# Product brief: gold spindle-back banquet chair

**Who it is for**
- Hire firms that furnish weddings and formal dinners.
- Crews unload, set out, wipe down and stack hundreds of chairs in a day. Glued chairs work loose and painted ones chip.

**What it is**
- An armless stacking chair with a spindle back that looks like gilded turned wood from the front.

**Size and mass**
- Stands within 500 mm wide and 520 mm deep.
- Top of the back 800 to 1,000 mm above the floor, to show over a laid table.
- Seat 440 to 480 mm high, for tables of 720 to 760 mm.
- 4 kg at most.

**Loads and safety**
- Sitter of 150 kg: 1,500 N on the seat.
- 300 N pushed rearward at the top of the back, without cracking or lasting bend.
- Stability as in EN 1022: with 600 N on the seat, it withstands a 155 N rearward push 300 mm above the seat.
- Strength and durability to EN 16139, for general non-domestic use.

**Use**
- Stacks ten high on its own feet, with no loose parts.
- Doesn't rock by more than 1 mm on a flat floor.
- Doesn't scratch hall floors; the hire firm can replace worn feet.
- Wiped with detergent and used outdoors in summer. Scratches must not show another colour.

**Business**
- 50,000 chairs a year.
- Factory cost of €15 at most, tooling apart.

**Maker**
- A contract furniture maker with wood machining, tube bending, welding, coating, plastics moulding and assembly. Outside suppliers cover toolmaking, castings, extrusions, upholstery and standard hardware.

---

## What the loads ask for

The sitter puts 1,500 N on the seat, or 375 N on each leg if centred. The harder case is the back. With 300 N at 870 mm and the seat at 461 mm, the moment at the seat is 300 × 409 = 123 N·m, shared by two slender posts.

Tipping sets the rear feet. The push acts at about 755 mm. With upright rear legs, 171 mm behind the middle of the dish, where the sitter's weight acts, the chair resists only 600 × 171 / 755 = 136 N. The rear legs must sweep backward.

## One piece or many

| Option | At the brief's limits | Verdict |
|---|---|---|
| Turned wood | Stretchers, spindles and back rails alone need 20 glued joints; 1 million a year | Loses on cost and on joints working loose |
| Welded steel tube, 25 × 1 mm | 5.9 m × 0.59 kg/m = 3.5 kg before seat and spindles; needs coating | Loses on mass and chipping |
| Moulded seat and legs, with a back screwed on | 61 N·m at each post; over a 30 mm screw spacing, about 2,000 N per screw | Loses: the joint sits at the highest moment |
| One moulding | One costly tool, no joints, colour right through | Chosen |

The €15 aim settles it: 50,000 chairs a year can carry a large tool, but not hand assembly. At an estimated 4.9 minutes each, a year's bodies take about 4,100 press hours, so one tool on three shifts, with about 250 × 24 = 6,000 hours, is enough if that estimate holds.

## Thick turnings without thick plastic

Four solid 30 mm legs would weigh about 1.45 kg. Cooling time rises with the square of thickness, so they would also take more than ten times as long to cool as a 5.5 mm wall.

Gas could hollow the members. But it takes the easiest branch, and with six uprights between two rails its path is hard to control. I core them with steel instead, which fixes every wall. The price is open slots, which show from behind and below.

- **Front legs:** a U with a 5.5 mm wall, open toward the chair's middle. Each leans about 5° the way it opens, so a core between the legs draws straight down. The front apron runs across the hollow as a 52 mm deep web and ties the flanks together.
- **Rear legs and posts:** two slots from behind, with a spine between them, 4.2 mm in the leg and 6.5 mm in the post.
- **Stretchers:** turned outside, flat inside so that the core passes, and slotted from below.
- **Rails and spindles:** pockets and single grooves from behind.

The rings on the legs fade out toward the inside, where they would catch the core.

## The back

I choose polypropylene with 30% glass. Unfilled polypropylene has about a quarter of its stiffness, and the back would move about four times as far. Glass-filled nylon is stronger, but dearer and takes up water.

The critical section is the neck below each post's lower collar, 24 mm in diameter and about 620 mm up. Ignoring help from the spindles, each post carries 300 × 250 / 2 = 37.5 N·m. The slotted section has a modulus of about 1,140 mm³ at its front, which gives 33 MPa in tension. The rear face sees about 37 MPa in compression. Handbook strength is about 85 MPa.

The melt enters on the centre plane, so two fronts meet in the middle of the crest, where no fibres cross. Three lengthwise ribs, 4 mm thick and 304, 152 and 56 mm long, back that line. The crest has no cross rib there, since it would form a lump with them.

## The seat

The plate is 4.5 mm thick and dished by 7 mm. Four ribs run front to rear at 70 mm pitch. They are 3 mm thick at the root, two thirds of the plate, to limit sink marks. Cross ties are staggered to avoid heavy crossings.

With 1,500 N over the middle 200 mm of a 314 mm span, each rib carries 750 × (157 − 50) / 4 = 20 N·m. With its strip of plate it has a modulus of about 570 mm³, so it sees 35 MPa. The aprons deepen toward the legs and join them with 8 mm radii.

## Letting one chair pass another

The seat draws in ahead of each post, to about 152 mm from the centre line. The upper chair's rear leg passes there with its inner face at 156 mm. Its front legs pass ahead of the lower seat.

The side stretchers land on the lower seat. Their middle beads reach down to about 281 mm, so the pitch is 461 − 281 = 180 mm. Higher stretchers would stack closer, but would leave more of each leg unbraced.

## Feet

I buy ribbed polyethylene plugs made for 25 mm tube. Their fins grip a 22 mm socket, 13.5 mm deep, and tolerate moulding scatter. The 4 mm head bears on the foot, so the sitter's weight doesn't rely on the grip.

The front sockets wrap only about 245°, because the leg's hollow opens into them. A tongue reaches 11 mm into the plug's sleeve and stops it from leaving sideways.

## Pieces and processes

| Piece | Count | Material | Process | What it asks of the shape |
|---|---|---|---|---|
| Body | 1 | PP-GF30, gold and UV stabiliser in the melt | Injection moulding, then drilling off the sprue | Drafted slots; every bead visible along its steel's draw |
| Glide | 4 | Polyethylene | Bought | Round socket, flat sole |

The mould has front and rear halves, two side slides, a slide over the seat and the core between the legs. A cold sprue, 11 × 6 mm at the part, feeds the rear apron. It avoids the cost of a hot runner, and its stub hides under the seat's rear edge.

## Order of assembly

1. Mould the body and drill off the sprue.
2. Cool it in a fixture that holds the feet in one plane.
3. Press in four glides from below until their heads seat.
4. Check for rocking on a flat plate.

## Check against the brief

| Target | Verdict |
|---|---|
| Width and depth | Met: 438 × 458 mm, within 500 × 520 mm |
| Turned look from the front | To be tested on samples: the legs' inner sides are plain |
| Top of back | Met: 894 mm, between 800 and 1,000 mm |
| Seat height | Met: about 455 mm in the dish, 464 mm at the front; the brief allows 440 to 480 mm |
| Mass | Estimated at 2.7 kg, of 4 kg at most; to be weighed |
| 1,500 N on the seat | To be tested: about 35 MPa in the ribs, against a strength of 85 MPa |
| 300 N at the top | Missed: the crest's weld line has too little margin; see below. The posts see 33 MPa, to be tested |
| Tipping | Missed for a sitter who slides back 15 mm; see below. About the glides' centres, 600 × 199 / 755 = 158 N, where 155 N is needed, falls to 600 × (199 − 15) / 755 = 146 N, plus a little from the chair's weight |
| EN 16139 | To be tested |
| Ten in a stack | Missed; see below |
| Rocking within 1 mm | To be tested; the cooling fixture serves it |
| Floors and worn feet | Soft, replaceable glides; scratching to be tested |
| Cleaning, sun and scratches | Colour runs right through; polypropylene resists detergent; weathering to be tested, as is strength in summer heat, since the 85 MPa is for room temperature |
| 50,000 a year | To be tested: one tool is enough if the cycle estimate holds; the posts' 6.5 mm spines bring it from 3.5 minutes, for a 5.5 mm wall, to 3.5 × (6.5 / 5.5)² = 4.9 |
| €15 | Not costed; one moulding, a cold sprue, no paint and bought glides serve it, but material, press time and glides must be priced before the tool is ordered |

**Stacking.** Each chair stands about 50 mm further forward than the one below. Ten would be 2.5 m high, with their centre of gravity 225 mm ahead of the bottom chair's own, close to the front feet. Six would be 1.8 m high with a shift of 125 mm, but crews won't stop at six. The rear legs must pass the posts, thickened as below, with less shift, to be worked out and proved by pushing a stack of ten; the chair may grow wider, up to 500 mm.

**Tipping.** The rear feet must stand 20 mm further back, to hold a sitter who slides back 15 mm: 600 × (199 + 20 − 15) / 755 = 162 N, to be confirmed in the tipping test, as the 15 mm is a guess. This sweep works against stacking and the rear sockets' walls, so the leg has to be worked out for all three.

**Slender back.** I keep the turned look at the cost of stiffness. With posts of 20 mm at the neck, whose modulus is 640 mm³, the crest would move an estimated 73 mm under 300 N with the feet held. Repeated leaning would bring them to an estimated 41 MPa, against about 45 MPa for 100,000 cycles. A snapped post throws the sitter, so the posts are a fifth thicker, which brings repeated leaning to 41 × 640 / 1,140 = 23 MPa. The crest moves less too, by an amount to be measured. Only at the top do the posts taper to 17 mm, to run into the 19 mm crest. The crest must be deeper at its weld line, by an amount to be found on broken bars moulded with such a weld line; this costs further cooling time.

**Thin and hard-worked places.** The rear sockets' walls fall to about 1.4 mm on one side, because the leg sweeps and the socket is straight. The seat is about 3 mm thick over the front legs' hollows. The stretcher roots and the blocks behind the front legs need watching when the chair is pushed with its feet stopped. The stresses in all these places have to be worked out before release, and the walls thickened where they are too high.

**Open points.** The model below doesn't have the changes to the rear legs and the crest yet, and all four points hold up its release:
- Rear legs: stacking, tipping and the sockets' walls
- Crest: breakage at its weld line
- Thin and hard-worked places: stresses to be worked out
- Cost: material, press time and glides to be priced

design.py (build123d, millimetres) builds the pieces and their assembly, and ends with product, the parts list, where each made piece names the folder of its shop programs. Its other words: joins: how the copies of a body hold; order: each copy with the way it comes from, and how far; carries: the load of its use; yearly: how many are made in a year; spec: the ratings, loads, sizes and flows of such a product.

FILE: design.py
"""Spindle-back stacking chair: one moulding of glass-filled PP on four glides."""
from functools import cache
from math import copysign, cos, prod, radians, sqrt, tan

from build123d import *


# The chair is drawn with x across and y backward.
# Thick members are cored by slots in their hidden sides, in place of gas channels
WALL, DRAFT, RIB_DRAFT, SLOT_REACH = 4.5, 1, 0.6, 28
ACROSS, BACKWARD, UP = Vector(1, 0, 0), Vector(0, 1, 0), Vector(0, 0, 1)
ON_BASE = (Align.CENTER, Align.CENTER, Align.MIN)

# Seat
SEAT_HEIGHT, SEAT_SLOPE, SEAT_WALL = 461.5, 1, 4.5
SEAT_WIDEST = (213, -110)
SEAT_FRONT = [(0, -197), (70, -196), (130, -193.5), (168, -189.5), (193, -180), (208, -157), SEAT_WIDEST]
SEAT_SIDE = [SEAT_WIDEST, (205, -15), (182, 50), (149.5, 103)]  # ends in the stacking notch
SEAT_REAR = [(163, 152), (138, 157.5), (80, 170), (0, 174)]
NOTCH_R = 20
RIM, RIM_FALL, EDGE, EDGE_R = 0.16, 0.5, 4.6, 2.2  # the outer share of the seat falls away to a rounded edge
UNDER_RIM = RIM_FALL + EDGE + 0.4
DISH_Y, DISH_R, DISH_DEPTH = -12, 145, 7
APRON, APRON_Z, APRON_ROOT_R = 3.5, 400, 8
APRON_PLACES = [(156.5, -162.5), (172, -152), (146.5, 144.5), (142.5, 152)]  # where the aprons end, in the legs' flanks
APRON_DEPTHS = [(43, 29, 43), (39, 33, 51), (47, 30, 47)]  # of the front, side and rear apron, at one end, the middle and the other
POST_ROOT = [(-4.5, 2.8), (-3, 0.9), (-1.5, 0.2), (1, -0.1)]  # the posts' blend into the seat: height, spread
RIB, RIB_DEPTH, RIB_BELLY_R, RIB_PITCH, TIE_DEPTH, TIE_PITCH = 3, 36, 1200, 70, 20, 90  # ribs under the seat
SPRUE_WIDE, SPRUE_THICK, NOZZLE_D, SPRUE_LENGTH = 11, 6, 4.3, 96  # a cold sprue in place of a hot runner
SPRUE_Z, SPRUE_STUB = 443, 0.5  # the sprue's stub, under the seat's rear edge
DEGATE_D, DEGATE_POINT = 12, 118  # the cutter that takes the sprue off

# Front legs are round outside, with two flat flanks. Rows: z, x, y, radius, length of the flanks
FRONT_LEG = [(4, 196, -200.5, 14, 15.5), (465, 173, -164, 15.3, 17.5)]
FRONT_WALL, FLANK_ANGLE, FLARE, LIP_BEVEL = 5.5, 4, 7, 34  # open between the flanks, the way that the leg leans
WEB, LEG_CAP = (12, 34), 3.3  # the outer flank's webs, from and to; the seat's thickness over the hollow
SIDE_WEB = 4  # the thickness of the web that meets the side apron
CROSS_WEB_DEPTH = 52  # the front apron runs on across the hollow, to the outer flank
# Rear legs are round, with the inner quarter squared off. Rows: z, x, y, radius, radius of that corner
REAR_LEG = [(4, 204.5, 189, 14.5, 13.5), (130, 196, 165.5, 14.8, 8), (280, 172, 159.8, 16, 6), (375, 160, 159.2, 16.4, 6),
            (460, 156, 158.6, 16.7, 7)]
POST_BASE = [REAR_LEG[-1], (515, 158, 164, 16.3, 11), (575, 162, 171, 15.8, 14.4)]
SPINE, LIP = 4.2, 1.5  # two slots up the back of each rear leg and post, with a spine between
FOOT_EDGE, FOOT_FLOOR = 1, 20.5
RING_DEPTH, FINE, BROAD = 0.8, 2, 8
FRONT_RINGS = [(149, FINE), (163, FINE), (346, FINE), (368, BROAD), (397, BROAD), (413, FINE), (424, FINE)]
REAR_RINGS = [(142, FINE), (154, FINE), (312, FINE), (325, BROAD), (351, BROAD), (368, FINE), (380, FINE), (473, FINE), (492, FINE)]
FRONT_RING_RUN, REAR_RING_RUN = (0.95, 180), (0.55, 260)  # how far the rings lie off centre, and their arc

# Stretchers, flat inside; a profile is runs of (distance from the middle, radius)
FRONT_STRETCHER_Z, SIDE_STRETCHER_Z, REAR_STRETCHER_Z = 324.5, (299, 294), 349.5
STRETCHER_R, STRETCHER_FLAT = 12, 5.2
FRONT_OFFSET, SIDE_OFFSETS = (0, 2), ((-2.5, 8), (-7, 0))  # from the legs' centres; the rear legs of a stacked chair pass outside
STRETCHER = [[(0, 16), (5, 15.4), (9, 13.8)], [(9, 13.8), (14.5, 16), (20, 13.8)],
             [(20, 13.8), (30, 14.9), (43, 15.2), (57, 13.9), (68, STRETCHER_R)]]
COLLAR_AT, COLLAR_HALF, COLLAR_R = 0.63, 5.5, 14.6
SLOT_R, SLOT_SWELL = 7, ((45, 10.8), (68, 7))  # the stretchers are open below
SLOT_END_R, SLOT_END_HIGH, SLOT_GROWS = 8, 9, (40, 20)  # between these distances from a stretcher's end
HEEL_R = 18  # where the rear stretcher's inner wall runs into the leg
BLOCK_FROM, BLOCK_TO, BLOCK_OUT, BLOCK_DEPTH, BLOCK_CORNER, BLOCK_EDGE = -4, 29, 10.4, 22, 6, 4  # the block behind each front leg

# Back
BACK_Y, BACK_LEAN, BOW_R, BOW_OFFSET = 195.3, 7.3, 900, 45  # each half has its own centre, which leaves a crease in the middle
RAIL_TOP, CREST_FOOT, POST_TOP = 573, 815, 804
SPINDLE_X = [(33, 44.5), (99, 123.5)]  # at the lower rail, at the crest
SPINDLE = [[(0, 7.8), (2.5, 7.1), (4.2, 5.6)], [(4.2, 5.6), (7.5, 5.1), (12, 6.3), (17, 8.3), (23, 9.1), (35, 7.2), (48, 5.6), (58, 5.8)],
           [(58, 5.8), (62, 7.3), (66, 5.2)], [(100, 5.2), (104, 7.3), (108, 5.2)], [(127, 5.2)]]
SPINDLE_SLOT = [(0, 2.3), (10, 1.6), (19, 3.6), (27, 3.6), (42, 1.6), (129, 1.6)]  # half widths
POST_X, POST_MIDDLE = 187, 118
POST_VASE = [[(0, 16), (2.2, 15), (6.5, 11.4)],
             [(6.5, 11.4), (10, 10.9), (14, 12.1), (19, 14.9), (24.5, 15.8), (40, 12.8), (53, 11.8), (61, 12.1)],
             [(61, 12.1), (65, 14.9), (67, 15.6), (69, 14.9), (73, 12)]]
POST_ABOVE = [[(117, 8.4)]]
POST_BELOW = [[(73, 12), (88, 12.2), (102.5, 13)], [(104, 13.8)], [(124, 14.9)]]
# The posts' two slots follow this radius
POST_SLOT = [(0, 15.6), (7, 11.3), (12, 11.2), (20, 15.1), (28, 15.6), (41, 12.6), (58, 12), (67, 15.6), (76, 12)]
POST_SLOT_ENDS, POST_SPINE, POST_SLOT_LEAST = [(-121, 14.6), (123, 8.4)], 6.5, 3
RAIL, RAIL_EDGE, STUB, POST_STUB = 19, 7, 17, 23
CREST_ARCHES, RAIL_ARCHES = (36.5, 28, 18), (21, 21, 19)
CREST_TOP = 894
CREST_WING = [(46, 880.5), (70, 887), (100, 881), (138, 875), (172, 877), (193, 867.5), (201.5, 845)]
SCALLOP_LOW, SCALLOP_CUSP, SCALLOP_END, SCALLOP_END_R, RAIL_END = 528, 538.5, 533, 90, 157
CREST_RIBS, RAIL_RIBS = (76, 152), (0, 66, 132)  # the crest and the lower rail are hollow behind, with cross ribs
# Ribs along the crest's hollow; the upper two back the weld line in its middle. Rows: z, half length
SPAR, SPARS = 4, [(863, CREST_RIBS[1]), (871, CREST_RIBS[0]), (879, 28)]

# Glides: ribbed plugs for 25 mm tube, whose fins grip any bore from 20 to 23
GLIDE_D, GLIDE_HEAD, GLIDE_STEM, GLIDE_SKIN = 25, FRONT_LEG[0][0], 13, 1.6
GLIDE_FINS, FIN_OUT, FIN_THICK, FIN_PITCH = 4, 1.2, 0.9, GLIDE_STEM / 4.6
SOCKET_D, SOCKET_DEPTH, SOCKET_DRAFT = 22, 13.5, 0.5  # the bore of a 25 x 1.5 tube
TONGUE_Z, TONGUE_OUT, TONGUE_WIDE, TONGUE_THICK = (6, 96), 8.7, 8, 4.5  # a rib that reaches into each front glide

SEAT = Plane((0, 0, SEAT_HEIGHT)).rotated((-SEAT_SLOPE, 0, 0))


def row(leg, z):
    """The four sizes of a leg at any height, on a smooth curve through its rows."""
    rows = POST_BASE if z > leg[-1][0] and leg is REAR_LEG else leg
    return [sum(a[i] * prod((z - b[0]) / (a[0] - b[0]) for b in rows if b != a) for a in rows) for i in range(1, 5)]


def centre(leg, z):
    return Vector(*row(leg, z)[:2], z)


def back(x, z):
    """A point on the middle surface of the back."""
    return Vector(x, BACK_Y + (z - RAIL_TOP) * tan(radians(BACK_LEAN)) - (x + BOW_OFFSET) ** 2 / (2 * BOW_R), z)


def opposite(point):
    return Vector(-point.X, point.Y, point.Z)


def plane_along(a, b, up):
    return Plane(a, x_dir=b - a, z_dir=(b - a).cross(up))


def heights(low, high, count):
    return [low + (high - low) * i / count for i in range(count + 1)]


def spans(front, side_front, side_rear, rear):
    """The ends of the front, side and rear member of a frame between the legs."""
    return [(opposite(front), front), (side_front, side_rear), (rear, opposite(rear))]


LEAN = (centre(FRONT_LEG, 1) - centre(FRONT_LEG, 0) - UP).normalized()
LEG_TOP = POST_BASE[-1][0]
GLIDE_PLACES = [centre(leg, GLIDE_HEAD + SOCKET_DEPTH / 2) - UP * SOCKET_DEPTH / 2 for leg in (FRONT_LEG, REAR_LEG)]
POST_ENDS = (centre(REAR_LEG, LEG_TOP), back(POST_X, POST_TOP))
POST_AXIS = (POST_ENDS[1] - POST_ENDS[0]).normalized()
POST_BEAD = POST_ENDS[0] + POST_AXIS * POST_MIDDLE
SPINDLE_ENDS = [(back(low, RAIL_TOP), back(high, CREST_FOOT)) for low, high in SPINDLE_X]
STRETCHER_ENDS = spans(centre(FRONT_LEG, FRONT_STRETCHER_Z) + FRONT_OFFSET,
                       *(centre(leg, z) + by for leg, z, by in zip((FRONT_LEG, REAR_LEG), SIDE_STRETCHER_Z, SIDE_OFFSETS)),
                       centre(REAR_LEG, REAR_STRETCHER_Z))
FLATS = [plane_along(*ends, UP + inward * tan(radians(RIB_DRAFT))).offset(-STRETCHER_FLAT)
         for ends, inward in zip(STRETCHER_ENDS, (BACKWARD, -ACROSS, -BACKWARD))]
APRON_ENDS = spans(*(Vector(x, y, APRON_Z) for x, y in APRON_PLACES))
SPRUE_FOOT = Vector(0, APRON_ENDS[2][0].Y + APRON / 2, SPRUE_Z)


def level(point, way=BACKWARD):
    """A level plane whose y points this way."""
    return Plane(point, x_dir=way.cross(UP), z_dir=UP)


def u_section(r, flare, length, bevel=0):
    """A half round with two flanks that flare by an angle; their ends are bevelled."""
    start = Vector(r, 0).rotate(Axis.Z, -flare)
    end = Vector(r / cos(radians(flare)) + length * tan(radians(flare)), length)
    with BuildSketch() as section:
        with BuildLine():
            ThreePointArc(start, (0, -r), opposite(start))
            Polyline(start, end, (0, length + end.X * tan(radians(bevel))), opposite(end), opposite(start))
        make_face()
    return section.sketch


def j_section(near, far, floor, corner, lip=None):
    """A drafted slot that opens along y. Its far wall curves into the floor, and may end in a blunt lip."""
    out = copysign(1, far)
    slope = out * tan(radians(RIB_DRAFT))
    mouth = [(far + slope * lip, lip), (far + out * WALL, lip + LIP)] if lip else []
    wall = [*mouth, ((mouth[-1][0] if lip else far) + slope * SLOT_REACH, SLOT_REACH)]
    with BuildSketch() as section:
        with BuildLine():
            FilletPolyline((-far, -floor), (far - slope * floor, -floor), wall[0], radius=corner)
            Polyline(*wall, (-far, SLOT_REACH), (-far, -floor))
        make_face()
        split(bisect_by=Plane((near, 0), z_dir=(out, abs(slope), 0)))
    return section.sketch


def rib(root, wide, way=BACKWARD, along=ACROSS, deep=2 * SLOT_REACH, thick=RIB):
    """A rib that thins from its root, the way that the steel draws."""
    with BuildPart() as web:
        with BuildSketch(Plane(root, x_dir=along, z_dir=way)):
            Rectangle(wide, thick)
        extrude(amount=deep, taper=RIB_DRAFT)
    return web.part


def ringed(leg, solid, rings, heading, fade, arc):
    """The rings are cut off centre, so that they fade out toward the inside, where the mould's core draws."""
    with BuildPart() as turned:
        add(solid)
        fillet(turned.faces().sort_by(Axis.Z)[0].edges(), FOOT_EDGE)
        for z, size in rings:
            pivot, start = centre(leg, z) - heading * fade, heading.rotate(Axis.Z, -arc / 2)
            with BuildSketch(Plane(pivot, x_dir=start, z_dir=start.cross(UP))), Locations((row(leg, z)[2] + size + fade - RING_DEPTH, 0)):
                Circle(size)
            revolve(axis=Axis(pivot, UP), revolution_arc=arc, mode=Mode.SUBTRACT)
    return turned.part


@cache
def front_leg():
    with BuildPart() as leg:
        for z in (GLIDE_HEAD, SEAT_HEIGHT):
            r, length = row(FRONT_LEG, z)[2:]
            with BuildSketch(level(centre(FRONT_LEG, z), LEAN)):
                add(u_section(r, -FLANK_ANGLE, length, LIP_BEVEL))
        loft()
    return ringed(FRONT_LEG, leg.part, FRONT_RINGS, -LEAN, *FRONT_RING_RUN)


def tongue():
    """Runs down a front leg's hollow into the glide's sleeve, and keeps it from leaving by the socket's open side."""
    low, high = TONGUE_Z
    root = GLIDE_PLACES[0] + UP * (high - GLIDE_HEAD) - LEAN * (TONGUE_OUT - TONGUE_WIDE / 2)
    return rib(root, TONGUE_WIDE, -UP, LEAN, high - low, TONGUE_THICK)


@cache
def front_slot():
    """The hollow of a front leg, from the floor to the seat."""
    with BuildPart() as slot:
        for z in (0, FRONT_LEG[-1][0]):
            with BuildSketch(level(centre(FRONT_LEG, z), LEAN)):
                add(u_section(row(FRONT_LEG, z)[2] - FRONT_WALL, FLARE, WEB[1] + 2 * WALL))
        loft()
        split(bisect_by=SEAT.offset(-LEG_CAP), keep=Keep.BOTTOM)
        root = Vector(FRONT_LEG[-1][1], APRON_PLACES[0][1], SEAT_HEIGHT + 1)
        add([rib(root, 2 * SLOT_REACH, -UP, deep=CROSS_WEB_DEPTH, thick=APRON), tongue()], mode=Mode.SUBTRACT)
    return slot.part


def flank_web(z, deep, thick=RIB):
    """Carries a front leg's outer flank on to the side apron or the side stretcher."""
    wall = LEAN.rotate(Axis.Z, -FLARE)
    root = centre(FRONT_LEG, z) + wall.cross(UP) * (row(FRONT_LEG, z)[2] - FRONT_WALL + thick / 2 - 0.3)
    return rib(root + wall * sum(WEB) / 2, WEB[1] - WEB[0], -UP, wall, deep, thick)


def rear_section(z, spread=0):
    r, corner = (size + spread for size in row(REAR_LEG, z)[2:])
    with BuildSketch() as section:
        with BuildLine():
            CenterArc((0, 0), r, -90, 270)
            FilletPolyline((-r, 0), (-r, -r), (0, -r), radius=corner)
        make_face()
    return Pos(centre(REAR_LEG, z)) * Rot(0, 0, DRAFT) * section.sketch


def rear_loft(section, foot):
    """A solid up the rear leg: one sweep to the seat, and one on to the post."""
    with BuildPart() as solid:
        for run in (heights(foot, POST_BASE[0][0], 6), heights(POST_BASE[0][0], LEG_TOP, 3)):
            loft([section(z) for z in run])
    return solid.part


@cache
def rear_leg():
    return ringed(REAR_LEG, rear_loft(rear_section, GLIDE_HEAD), REAR_RINGS, (ACROSS + BACKWARD).normalized(), *REAR_RING_RUN)


def rear_slot_section(z, side):
    r, corner = row(REAR_LEG, z)[2:]
    hollow = r - WALL
    corner = hollow if side > 0 else (hollow - SPINE / 2) * (corner - 3) / (r - 2)
    return level(centre(REAR_LEG, z)) * j_section(side * SPINE / 2, side * hollow, hollow, corner, sqrt(r * r - hollow * hollow) - LIP)


def post_slot_section(s, r, side):
    spine = min(POST_SPINE, 0.65 * r)  # thinner where the post tapers into the crest
    wide = max(r - 1.5 * spine, POST_SLOT_LEAST)
    return level(POST_BEAD + POST_AXIS * s) * j_section(side * spine / 2, side * (spine / 2 + wide), r - 0.8 * spine, wide + 0.3)


def both_ways(stations):
    """Stations from the middle outward, and their mirror image."""
    return [(-s, *sizes) for s, *sizes in stations[::-1] if s] + stations


def profile(before, after):
    """Two halves of a turning, joined at their middle bead."""
    before = [[(-s, r) for s, r in run[::-1]] for run in before[::-1]]
    return before[:-1] + [before[-1][:-1] + after[0]] + after[1:]


def half_section(runs):
    """Each run is one smooth curve; lines join the runs."""
    with BuildSketch() as section:
        with BuildLine():
            last = start = (runs[0][0][0], 0)
            for run in runs:
                if run[0] != last:
                    Line(last, run[0])
                if len(run) > 1:
                    Spline(*run)
                last = run[-1]
            Polyline(last, (last[0], 0), start)
        make_face()
    return section.sketch


def turning(middle, toward, runs, hidden=BACKWARD):
    with BuildPart() as member:
        revolve(half_section(runs).face(), Axis.X)
    return plane_along(middle, toward, hidden) * member.part


def stretcher_runs(ends):
    half = (ends[1] - ends[0]).length / 2
    collar = [(COLLAR_AT * half + s, r) for s, r in ((-COLLAR_HALF, STRETCHER_R), (0, COLLAR_R), (COLLAR_HALF, STRETCHER_R))]
    runs = [*STRETCHER, collar, [(half - 1, STRETCHER_R)]]
    return profile(runs, runs)


def stretcher(ends, flat):
    """Turned outside. Inside, its outline runs on, with draft, to the flat."""
    middle, runs, depth = (ends[0] + ends[1]) / 2, stretcher_runs(ends), STRETCHER_FLAT + 1
    face = plane_along(middle, ends[1], UP)
    with BuildPart() as bar:
        add(turning(middle, ends[1], runs, -face.z_dir))
        split(bisect_by=face)
        for offset in (0, depth):
            with BuildSketch(face.offset(-offset)):
                add(half_section([[(s, r + offset * tan(radians(DRAFT))) for s, r in run] for run in runs]))
                mirror(about=Plane.XZ)
        loft(ruled=True)
        split(bisect_by=flat)
    return bar.part


def stretcher_slot(a, b):
    """The slot up into a stretcher. It follows the swellings and collars, and grows at the legs so that no lump forms there."""
    half, along = (b - a).length / 2, (b - a).normalized()
    collar = [(COLLAR_AT * half + s, r) for s, r in ((-2 * COLLAR_HALF, SLOT_R), (0, COLLAR_R - WALL - 1), (2 * COLLAR_HALF, SLOT_R))]
    stations = [(s, r, r) for s, r in (*SLOT_SWELL, *collar, (half - SLOT_GROWS[0], SLOT_R))]
    with BuildPart() as slot:
        for s, r, high in both_ways(stations + [(half - s, SLOT_END_R, SLOT_END_HIGH) for s in (SLOT_GROWS[1], 0)]):
            with BuildSketch(Plane((a + b) / 2 + along * s, x_dir=along.cross(UP), z_dir=along)):
                add(j_section(WALL - STRETCHER_FLAT, r, high, r + 1))
        loft(ruled=True)
    return slot.part


def block():
    """The rounded block under the side stretcher, behind the front leg."""
    a, b = STRETCHER_ENDS[1]
    with BuildPart() as foot:
        with BuildSketch(Plane(a, x_dir=b - a, z_dir=-plane_along(a, b, UP).y_dir)), Locations((BLOCK_FROM, BLOCK_OUT)):
            RectangleRounded(BLOCK_TO - BLOCK_FROM, BLOCK_OUT + STRETCHER_FLAT - 0.3, BLOCK_CORNER, align=(Align.MIN, Align.MAX))
        extrude(amount=BLOCK_DEPTH, taper=RIB_DRAFT)
        fillet(foot.faces().sort_by(Axis.Z)[0].edges(), BLOCK_EDGE)
    return foot.part


def heel():
    """Rounds the corner under the rear stretcher. The flat and the slot trim it to the inner wall."""
    z = REAR_STRETCHER_Z - STRETCHER_R - HEEL_R + 0.2
    x, y, r, _ = row(REAR_LEG, z)
    with BuildPart() as corner:
        with BuildSketch(Plane.XZ.offset(-y - 1)), Locations((x - r - HEEL_R + 0.4, z)):
            Rectangle(HEEL_R + 1, HEEL_R + 1, align=Align.MIN)
            Circle(HEEL_R, mode=Mode.SUBTRACT)
        extrude(amount=STRETCHER_R)
        split(bisect_by=FLATS[2])
    return corner.part


@cache
def stretcher_slots():
    """The slots end on the legs. Webs close the block's end, and the corner where the front leg's hollow passes."""
    a, b = STRETCHER_ENDS[1]
    along = (b - a).normalized()
    end = a + along * (BLOCK_TO - BLOCK_CORNER / 2 + 1) + UP * STRETCHER_R
    with BuildPart() as slots:
        add([stretcher_slot(*ends) for ends in STRETCHER_ENDS])
        split(bisect_by=Plane.YZ.offset(-WALL))
        add([front_leg(), rear_leg(), flank_web(a.Z + STRETCHER_R, 2 * SLOT_REACH),
             rib(end, SLOT_REACH, -UP, along.cross(UP), thick=BLOCK_CORNER - 0.5)], mode=Mode.SUBTRACT)
    return slots.part


def arches(stubs, end, rises):
    """An elliptical arch between each stub and the next."""
    sides = [STUB / 2 - stubs[0], *(x + side * STUB / 2 for x in stubs for side in (-1, 1)), end]
    with BuildSketch() as sketch:
        for left, right, rise in zip(sides[::2], sides[1::2], rises):
            with Locations(((left + right) / 2, 0)):
                Ellipse((right - left) / 2, rise)
    return sketch.sketch

def crest_outline():
    inner, outer, (cusp_x, cusp_z) = POST_X - POST_STUB / 2, POST_X + POST_STUB / 2, CREST_WING[0]
    with BuildSketch() as outline:
        with BuildLine():
            ThreePointArc((-cusp_x, cusp_z), (0, CREST_TOP), (cusp_x, cusp_z))
            Spline(*CREST_WING, (outer, POST_TOP))
            Polyline((outer, POST_TOP), (inner, POST_TOP), (inner, CREST_FOOT), (-cusp_x, CREST_FOOT), (-cusp_x, cusp_z))
        make_face()
        with Locations((0, CREST_FOOT)):
            add(arches([high for _, high in SPINDLE_X], inner, CREST_ARCHES), mode=Mode.SUBTRACT)
    return outline.sketch


def rail_outline():
    first, second = (low for low, _ in SPINDLE_X)
    with BuildSketch() as outline:
        with BuildLine():
            for left, right in ((-first, first), (first, second)):
                ThreePointArc((left, SCALLOP_CUSP), ((left + right) / 2, SCALLOP_LOW), (right, SCALLOP_CUSP))
            RadiusArc((second, SCALLOP_CUSP), (RAIL_END, SCALLOP_END), -SCALLOP_END_R)
            Polyline((RAIL_END, SCALLOP_END), (RAIL_END, RAIL_TOP), (-second, RAIL_TOP), (-first, SCALLOP_CUSP))
        make_face()
        with Locations((0, RAIL_TOP)):
            add(arches((first, second), RAIL_END, RAIL_ARCHES), mode=Mode.SUBTRACT)
    return outline.sketch

def inset(outline, by):
    """An outline drawn in all round, with splines for its free curves."""
    edges = offset(outline, -by, mode=Mode.PRIVATE).edges()
    return Face(Wire([Edge.make_spline(edge.positions(heights(0, 1, 20))) if edge.geom_type == GeomType.OFFSET else edge for edge in edges]))


def cut_end(edge):
    """True for the edge of a stub's end or of a rail's end, which stays square."""
    size = edge.bounding_box().size
    return size.Z < 0.1 or size.X < 0.1 and edge.center().X < RAIL_END + 1


def bowed(front, rear):
    """A slab between two distances behind the back's middle surface."""
    with BuildPart() as slab:
        with BuildSketch(Plane.XY.offset(SEAT_HEIGHT)):
            with BuildLine():
                arcs = [ThreePointArc(*((x, back(x, SEAT_HEIGHT).Y + y) for x in (-10, 100, 210))) for y in (front, rear)]
                for end in (0, 1):
                    Line(arcs[0] @ end, arcs[1] @ end)
            make_face()
        extrude(amount=500, dir=back(0, CREST_TOP) - back(0, SEAT_HEIGHT))
    return slab.part


def rail(outline):
    """A bowed rail with rounded edges."""
    with BuildPart() as bar:
        add(bowed(-RAIL / 2, RAIL / 2))
        with BuildSketch(Plane.XZ):
            add(outline)
        extrude(amount=300, dir=BACKWARD, mode=Mode.INTERSECT)
        fillet([edge for face in bar.faces().sort_by(SortBy.AREA)[-2:] for edge in face.edges() if not cut_end(edge)], RAIL_EDGE)
    return bar.part


def rail_hollow(outline, ribs):
    """The drafted, ribbed pocket in the back of a rail."""
    size = outline.bounding_box()
    front, rear = back(size.max.X, size.min.Y).Y - RAIL / 2, back(0, size.max.Y).Y + RAIL
    with BuildPart() as pocket:
        for y in (front, rear):
            with BuildSketch(Plane.XZ.offset(-y)):
                add(inset(outline, WALL + ((front + rear) / 2 - y) * tan(radians(RIB_DRAFT))))
        loft(ruled=True)
        add(bowed(WALL - RAIL / 2, RAIL / 2 + 1), mode=Mode.INTERSECT)
        for x in ribs:
            add(rib(back(x, size.center().Y) - BACKWARD * RAIL, 2 * size.size.Y, along=UP), mode=Mode.SUBTRACT)
    return pocket.part


@cache
def back_slots():
    """All that is cored from behind: the rear leg, the post, the rails and the spindles."""
    low, high = POST_SLOT_ENDS
    with BuildPart() as slots:
        add([rail_hollow(crest_outline(), CREST_RIBS), rail_hollow(rail_outline(), RAIL_RIBS)])
        spars = [rib(Vector(0, back(end, z).Y - RAIL / 2, z), 2 * end, thick=SPAR) for z, end in SPARS]
        add([*spars, rear_leg()], mode=Mode.SUBTRACT)
        for side in (-1, 1):
            add(rear_loft(lambda z: rear_slot_section(z, side), FOOT_FLOOR - 1))
            loft([post_slot_section(s, r, side) for s, r in (low, *both_ways(POST_SLOT), high)], ruled=True)
        split(bisect_by=Plane(centre(REAR_LEG, FOOT_FLOOR), z_dir=UP + BACKWARD * tan(radians(DRAFT))))
        for a, b in SPINDLE_ENDS:
            loft([level((a + b) / 2 + (b - a).normalized() * s) * u_section(r, RIB_DRAFT, RAIL) for s, r in both_ways(SPINDLE_SLOT)], ruled=True)
    return slots.part


def dish(lower=0):
    with BuildPart() as bowl:
        with BuildSketch(Plane.XZ):
            with BuildLine():
                Spline((0, -DISH_DEPTH), (DISH_R, 0.1), tangents=((1, 0), (1, 0.02)))
                Polyline((DISH_R, 0.1), (DISH_R, 1), (0, 1), (0, -DISH_DEPTH))
            make_face()
        revolve(axis=Axis.Z)
    return SEAT * Pos(0, DISH_Y, -lower) * Rot(0, 0, 180) * bowl.part


@cache
def inside_aprons():
    """The room under the seat, out to the middle of the aprons."""
    with BuildPart() as room:
        with Locations((0, 0, APRON_Z)):
            Box(500, 500, 100, align=ON_BASE)
        for face in (*(plane_along(*ends, UP) for ends in APRON_ENDS), SEAT.offset(-SEAT_WALL)):
            split(bisect_by=face, keep=Keep.BOTTOM)
        add(dish(SEAT_WALL), mode=Mode.SUBTRACT)
    return room.part


def seat():
    with BuildSketch() as outline:
        with BuildLine():
            Spline(*SEAT_FRONT, tangents=((1, 0), (0, 1)))
            Spline(*SEAT_SIDE, tangents=((0, 1), (-0.55, 0.83)))
            Line(SEAT_SIDE[-1], SEAT_REAR[0])
            Spline(*SEAT_REAR, tangents=((-1, 0.2), (-1, 0)))
            Line(SEAT_REAR[-1], SEAT_FRONT[0])
        make_face()
        fillet(outline.vertices().sort_by_distance(SEAT_SIDE[-1])[0], NOTCH_R)
        fillet(outline.vertices().sort_by_distance(SEAT_REAR[0])[0], WALL)
    with BuildPart() as root:
        loft([rear_section(SEAT_HEIGHT + height, spread) for height, spread in POST_ROOT])
        extrude(outline.sketch.scale(0.99, about=(0, 0, 0)), RAIL_TOP, dir=UP, mode=Mode.INTERSECT)
    with BuildPart() as plate:
        for depth, size in ((0, 1 - RIM), (RIM_FALL, 1), (RIM_FALL + EDGE, 1), (UNDER_RIM, 1 - RIM)):
            with BuildSketch(SEAT.offset(-depth)):
                add(outline.sketch.scale(size, about=(0, 0, 0)))
        loft(ruled=True)
        rims = plate.edges().filter_by(SEAT).group_by(Axis(SEAT.origin, SEAT.z_dir))[1:3]
        fillet([edge for rim in rims for edge in rim if edge.center().X > 1], EDGE_R)
        add([root.part, dish(SEAT_WALL + 0.5)])
        add([dish(), inside_aprons()], mode=Mode.SUBTRACT)
    return plate.part


def seat_ribs():
    """Four ribs from front to rear. The ties between them are staggered, so that no crossing sinks."""
    ties = [((2 * RIB_PITCH, TIE_PITCH, count, count), (RIB_PITCH, RIB), TIE_DEPTH) for count in (2, 3)]
    with BuildPart() as ribs:
        for grid, size, depth in (((RIB_PITCH, 0, 4, 1), (RIB, 420), RIB_DEPTH), *ties):
            with BuildSketch(Plane.XY.offset(SEAT_HEIGHT)):
                with Locations((0, DISH_Y)), GridLocations(*grid):
                    Rectangle(*size)
            extrude(amount=depth, dir=-UP, taper=RIB_DRAFT)
        with Locations((0, DISH_Y, SEAT_HEIGHT - RIB_DEPTH + 0.5 + RIB_BELLY_R)):
            Cylinder(RIB_BELLY_R, 500, rotation=(0, 90, 0), mode=Mode.INTERSECT)
        add(Pos(0, 0, 1) * inside_aprons(), mode=Mode.INTERSECT)
    return ribs.part


def apron(span, depths):
    """A band under the seat that deepens toward the legs and runs into them with a radius."""
    a, b = (Axis(end, UP).intersect(SEAT) for end in span)
    face, length = plane_along(a, b, UP), (b - a).length
    with BuildPart() as band:
        with BuildSketch(Plane((a + b) / 2 - UP * (RIM_FALL + EDGE / 2), x_dir=face.x_dir, z_dir=-face.y_dir)):
            Rectangle(length, APRON)
        extrude(amount=max(depths) + APRON_ROOT_R, taper=RIB_DRAFT)
        with BuildSketch(face) as arch:
            with BuildLine():
                start, middle, end = ((x, -depth) for x, depth in zip((-0.1, length / 2, length + 0.1), depths))
                ThreePointArc(start, middle, end)
                Polyline(start, *((x, 2 * y) for x, y in (start, end)), end)
            make_face()
            fillet(arch.vertices().sort_by(Axis.Y)[2:], APRON_ROOT_R)
        extrude(amount=APRON, both=True, mode=Mode.SUBTRACT)
    return band.part


@cache
def solid_half():
    """One side of the chair before it is slotted."""
    slope = SOCKET_DEPTH / 2 * tan(radians(SOCKET_DRAFT))
    with BuildPart() as sockets:
        with Locations(*GLIDE_PLACES):
            Cone(SOCKET_D / 2 + 3 * slope, SOCKET_D / 2 - slope, 2 * SOCKET_DEPTH)
        add(tongue(), mode=Mode.SUBTRACT)
    with BuildPart() as half:
        add([front_leg(), rear_leg(), rail(crest_outline()), rail(rail_outline())])
        add(turning(POST_BEAD, POST_ENDS[1], profile(POST_VASE + POST_BELOW, POST_VASE + POST_ABOVE)))
        add([turning((low + high) / 2, high, profile(SPINDLE, SPINDLE)) for low, high in SPINDLE_ENDS])
        add([seat(), seat_ribs(), *map(apron, APRON_ENDS, APRON_DEPTHS), flank_web(SEAT_HEIGHT, APRON_DEPTHS[1][0] - 4, SIDE_WEB)])
        add([*map(stretcher, STRETCHER_ENDS, FLATS), block(), heel()])
        add(sockets.part, mode=Mode.SUBTRACT)
        split(bisect_by=Plane.YZ)
    return half.part


def half_body():
    with BuildPart() as half:
        add(solid_half())
        for slots in (front_slot(), stretcher_slots(), back_slots()):
            add(slots, mode=Mode.SUBTRACT)
    return half.part


def sprue():
    """Round at the nozzle and oval at the rear apron."""
    foot = Plane(SPRUE_FOOT, x_dir=ACROSS, z_dir=BACKWARD)
    with BuildPart() as stalk:
        with BuildSketch(foot.offset(-1)):
            Ellipse(SPRUE_WIDE / 2, SPRUE_THICK / 2)
        with BuildSketch(foot.offset(SPRUE_LENGTH + 1)):
            Circle(NOZZLE_D / 2)
        loft()
    return stalk.part


def make_body():
    with BuildPart() as body:
        add(half_body())
        mirror(about=Plane.YZ)
        add(sprue())
        with BuildSketch(Plane.XY.offset(SPRUE_Z)):
            tip, rim, end = SPRUE_FOOT.Y + SPRUE_STUB, DEGATE_D / 2, SPRUE_FOOT.Y + 2 * SPRUE_LENGTH
            Polygon((0, tip), (rim, tip + rim / tan(radians(DEGATE_POINT / 2))), (rim, end), (0, end), align=None)
        revolve(axis=Axis(SPRUE_FOOT, BACKWARD), mode=Mode.SUBTRACT)
    return body.part


def make_glide():
    """The head stands on z = 0 and the stem runs down from it; the fins are drawn as the socket folds them."""
    sleeve = SOCKET_D / 2 - FIN_OUT
    with BuildPart() as plug:
        Cylinder(GLIDE_D / 2, GLIDE_HEAD, align=ON_BASE)
        fillet(plug.faces().sort_by(Axis.Z)[-1].edges(), GLIDE_SKIN)
        with Locations(*((0, 0, -FIN_PITCH * (k + 1)) for k in range(GLIDE_FINS))):
            Cylinder(SOCKET_D / 2, FIN_THICK, align=ON_BASE)
        with Locations((0, 0, -GLIDE_STEM)):
            Cylinder(sleeve, GLIDE_STEM, align=ON_BASE)
            Cylinder(sleeve - GLIDE_SKIN, GLIDE_STEM, align=ON_BASE, mode=Mode.SUBTRACT)
    return plug.part


if __name__ == "__main__":
    turn, glide = Rot(0, 0, -90), make_glide()
    assembly = Compound(children=[
        turn * make_body(),  # Body-1
        *[turn * Pos(foot) * Rot(180, 0, 0) * glide for place in GLIDE_PLACES for foot in (place, opposite(place))],  # Glide
    ])

GLIDES = [f"Glide-{n}" for n in range(1, 5)]
product = {
    "name": "Spindle-back stacking chair",
    "yearly": 50000,
    "pieces": {"Body": {"folder": "body", "material": "PP-GF30", "finish": "#85600f plastic"},
               "Glide": {"bought": "tube end plug or cap, plug for tube dia. 25 x 1-2.5", "material": "polyethylene",
                         "finish": "#6b4c10 plastic", "grams": 2.9}},
    "joins": [[name, "Body-1", "press"] for name in GLIDES],
    "order": [{"put": ["Body-1"]}, {"put": GLIDES, "from": [0, 0, -1], "travel": 20}],
    "carries": [{"on": ["Body-1"], "newtons": 1500}],  # the sitter is on the seat, which is no piece of its own
    "spec": {"size": [458, 438, 894],
             "loads": [{"on": "Body-1", "newtons": 1500, "way": [0, 0, -1], "at": [DISH_Y, 0, SEAT_HEIGHT - DISH_DEPTH]},
                       {"on": "Body-1", "newtons": 300, "way": [1, 0, 0], "at": [220, 0, 870]}]},
}
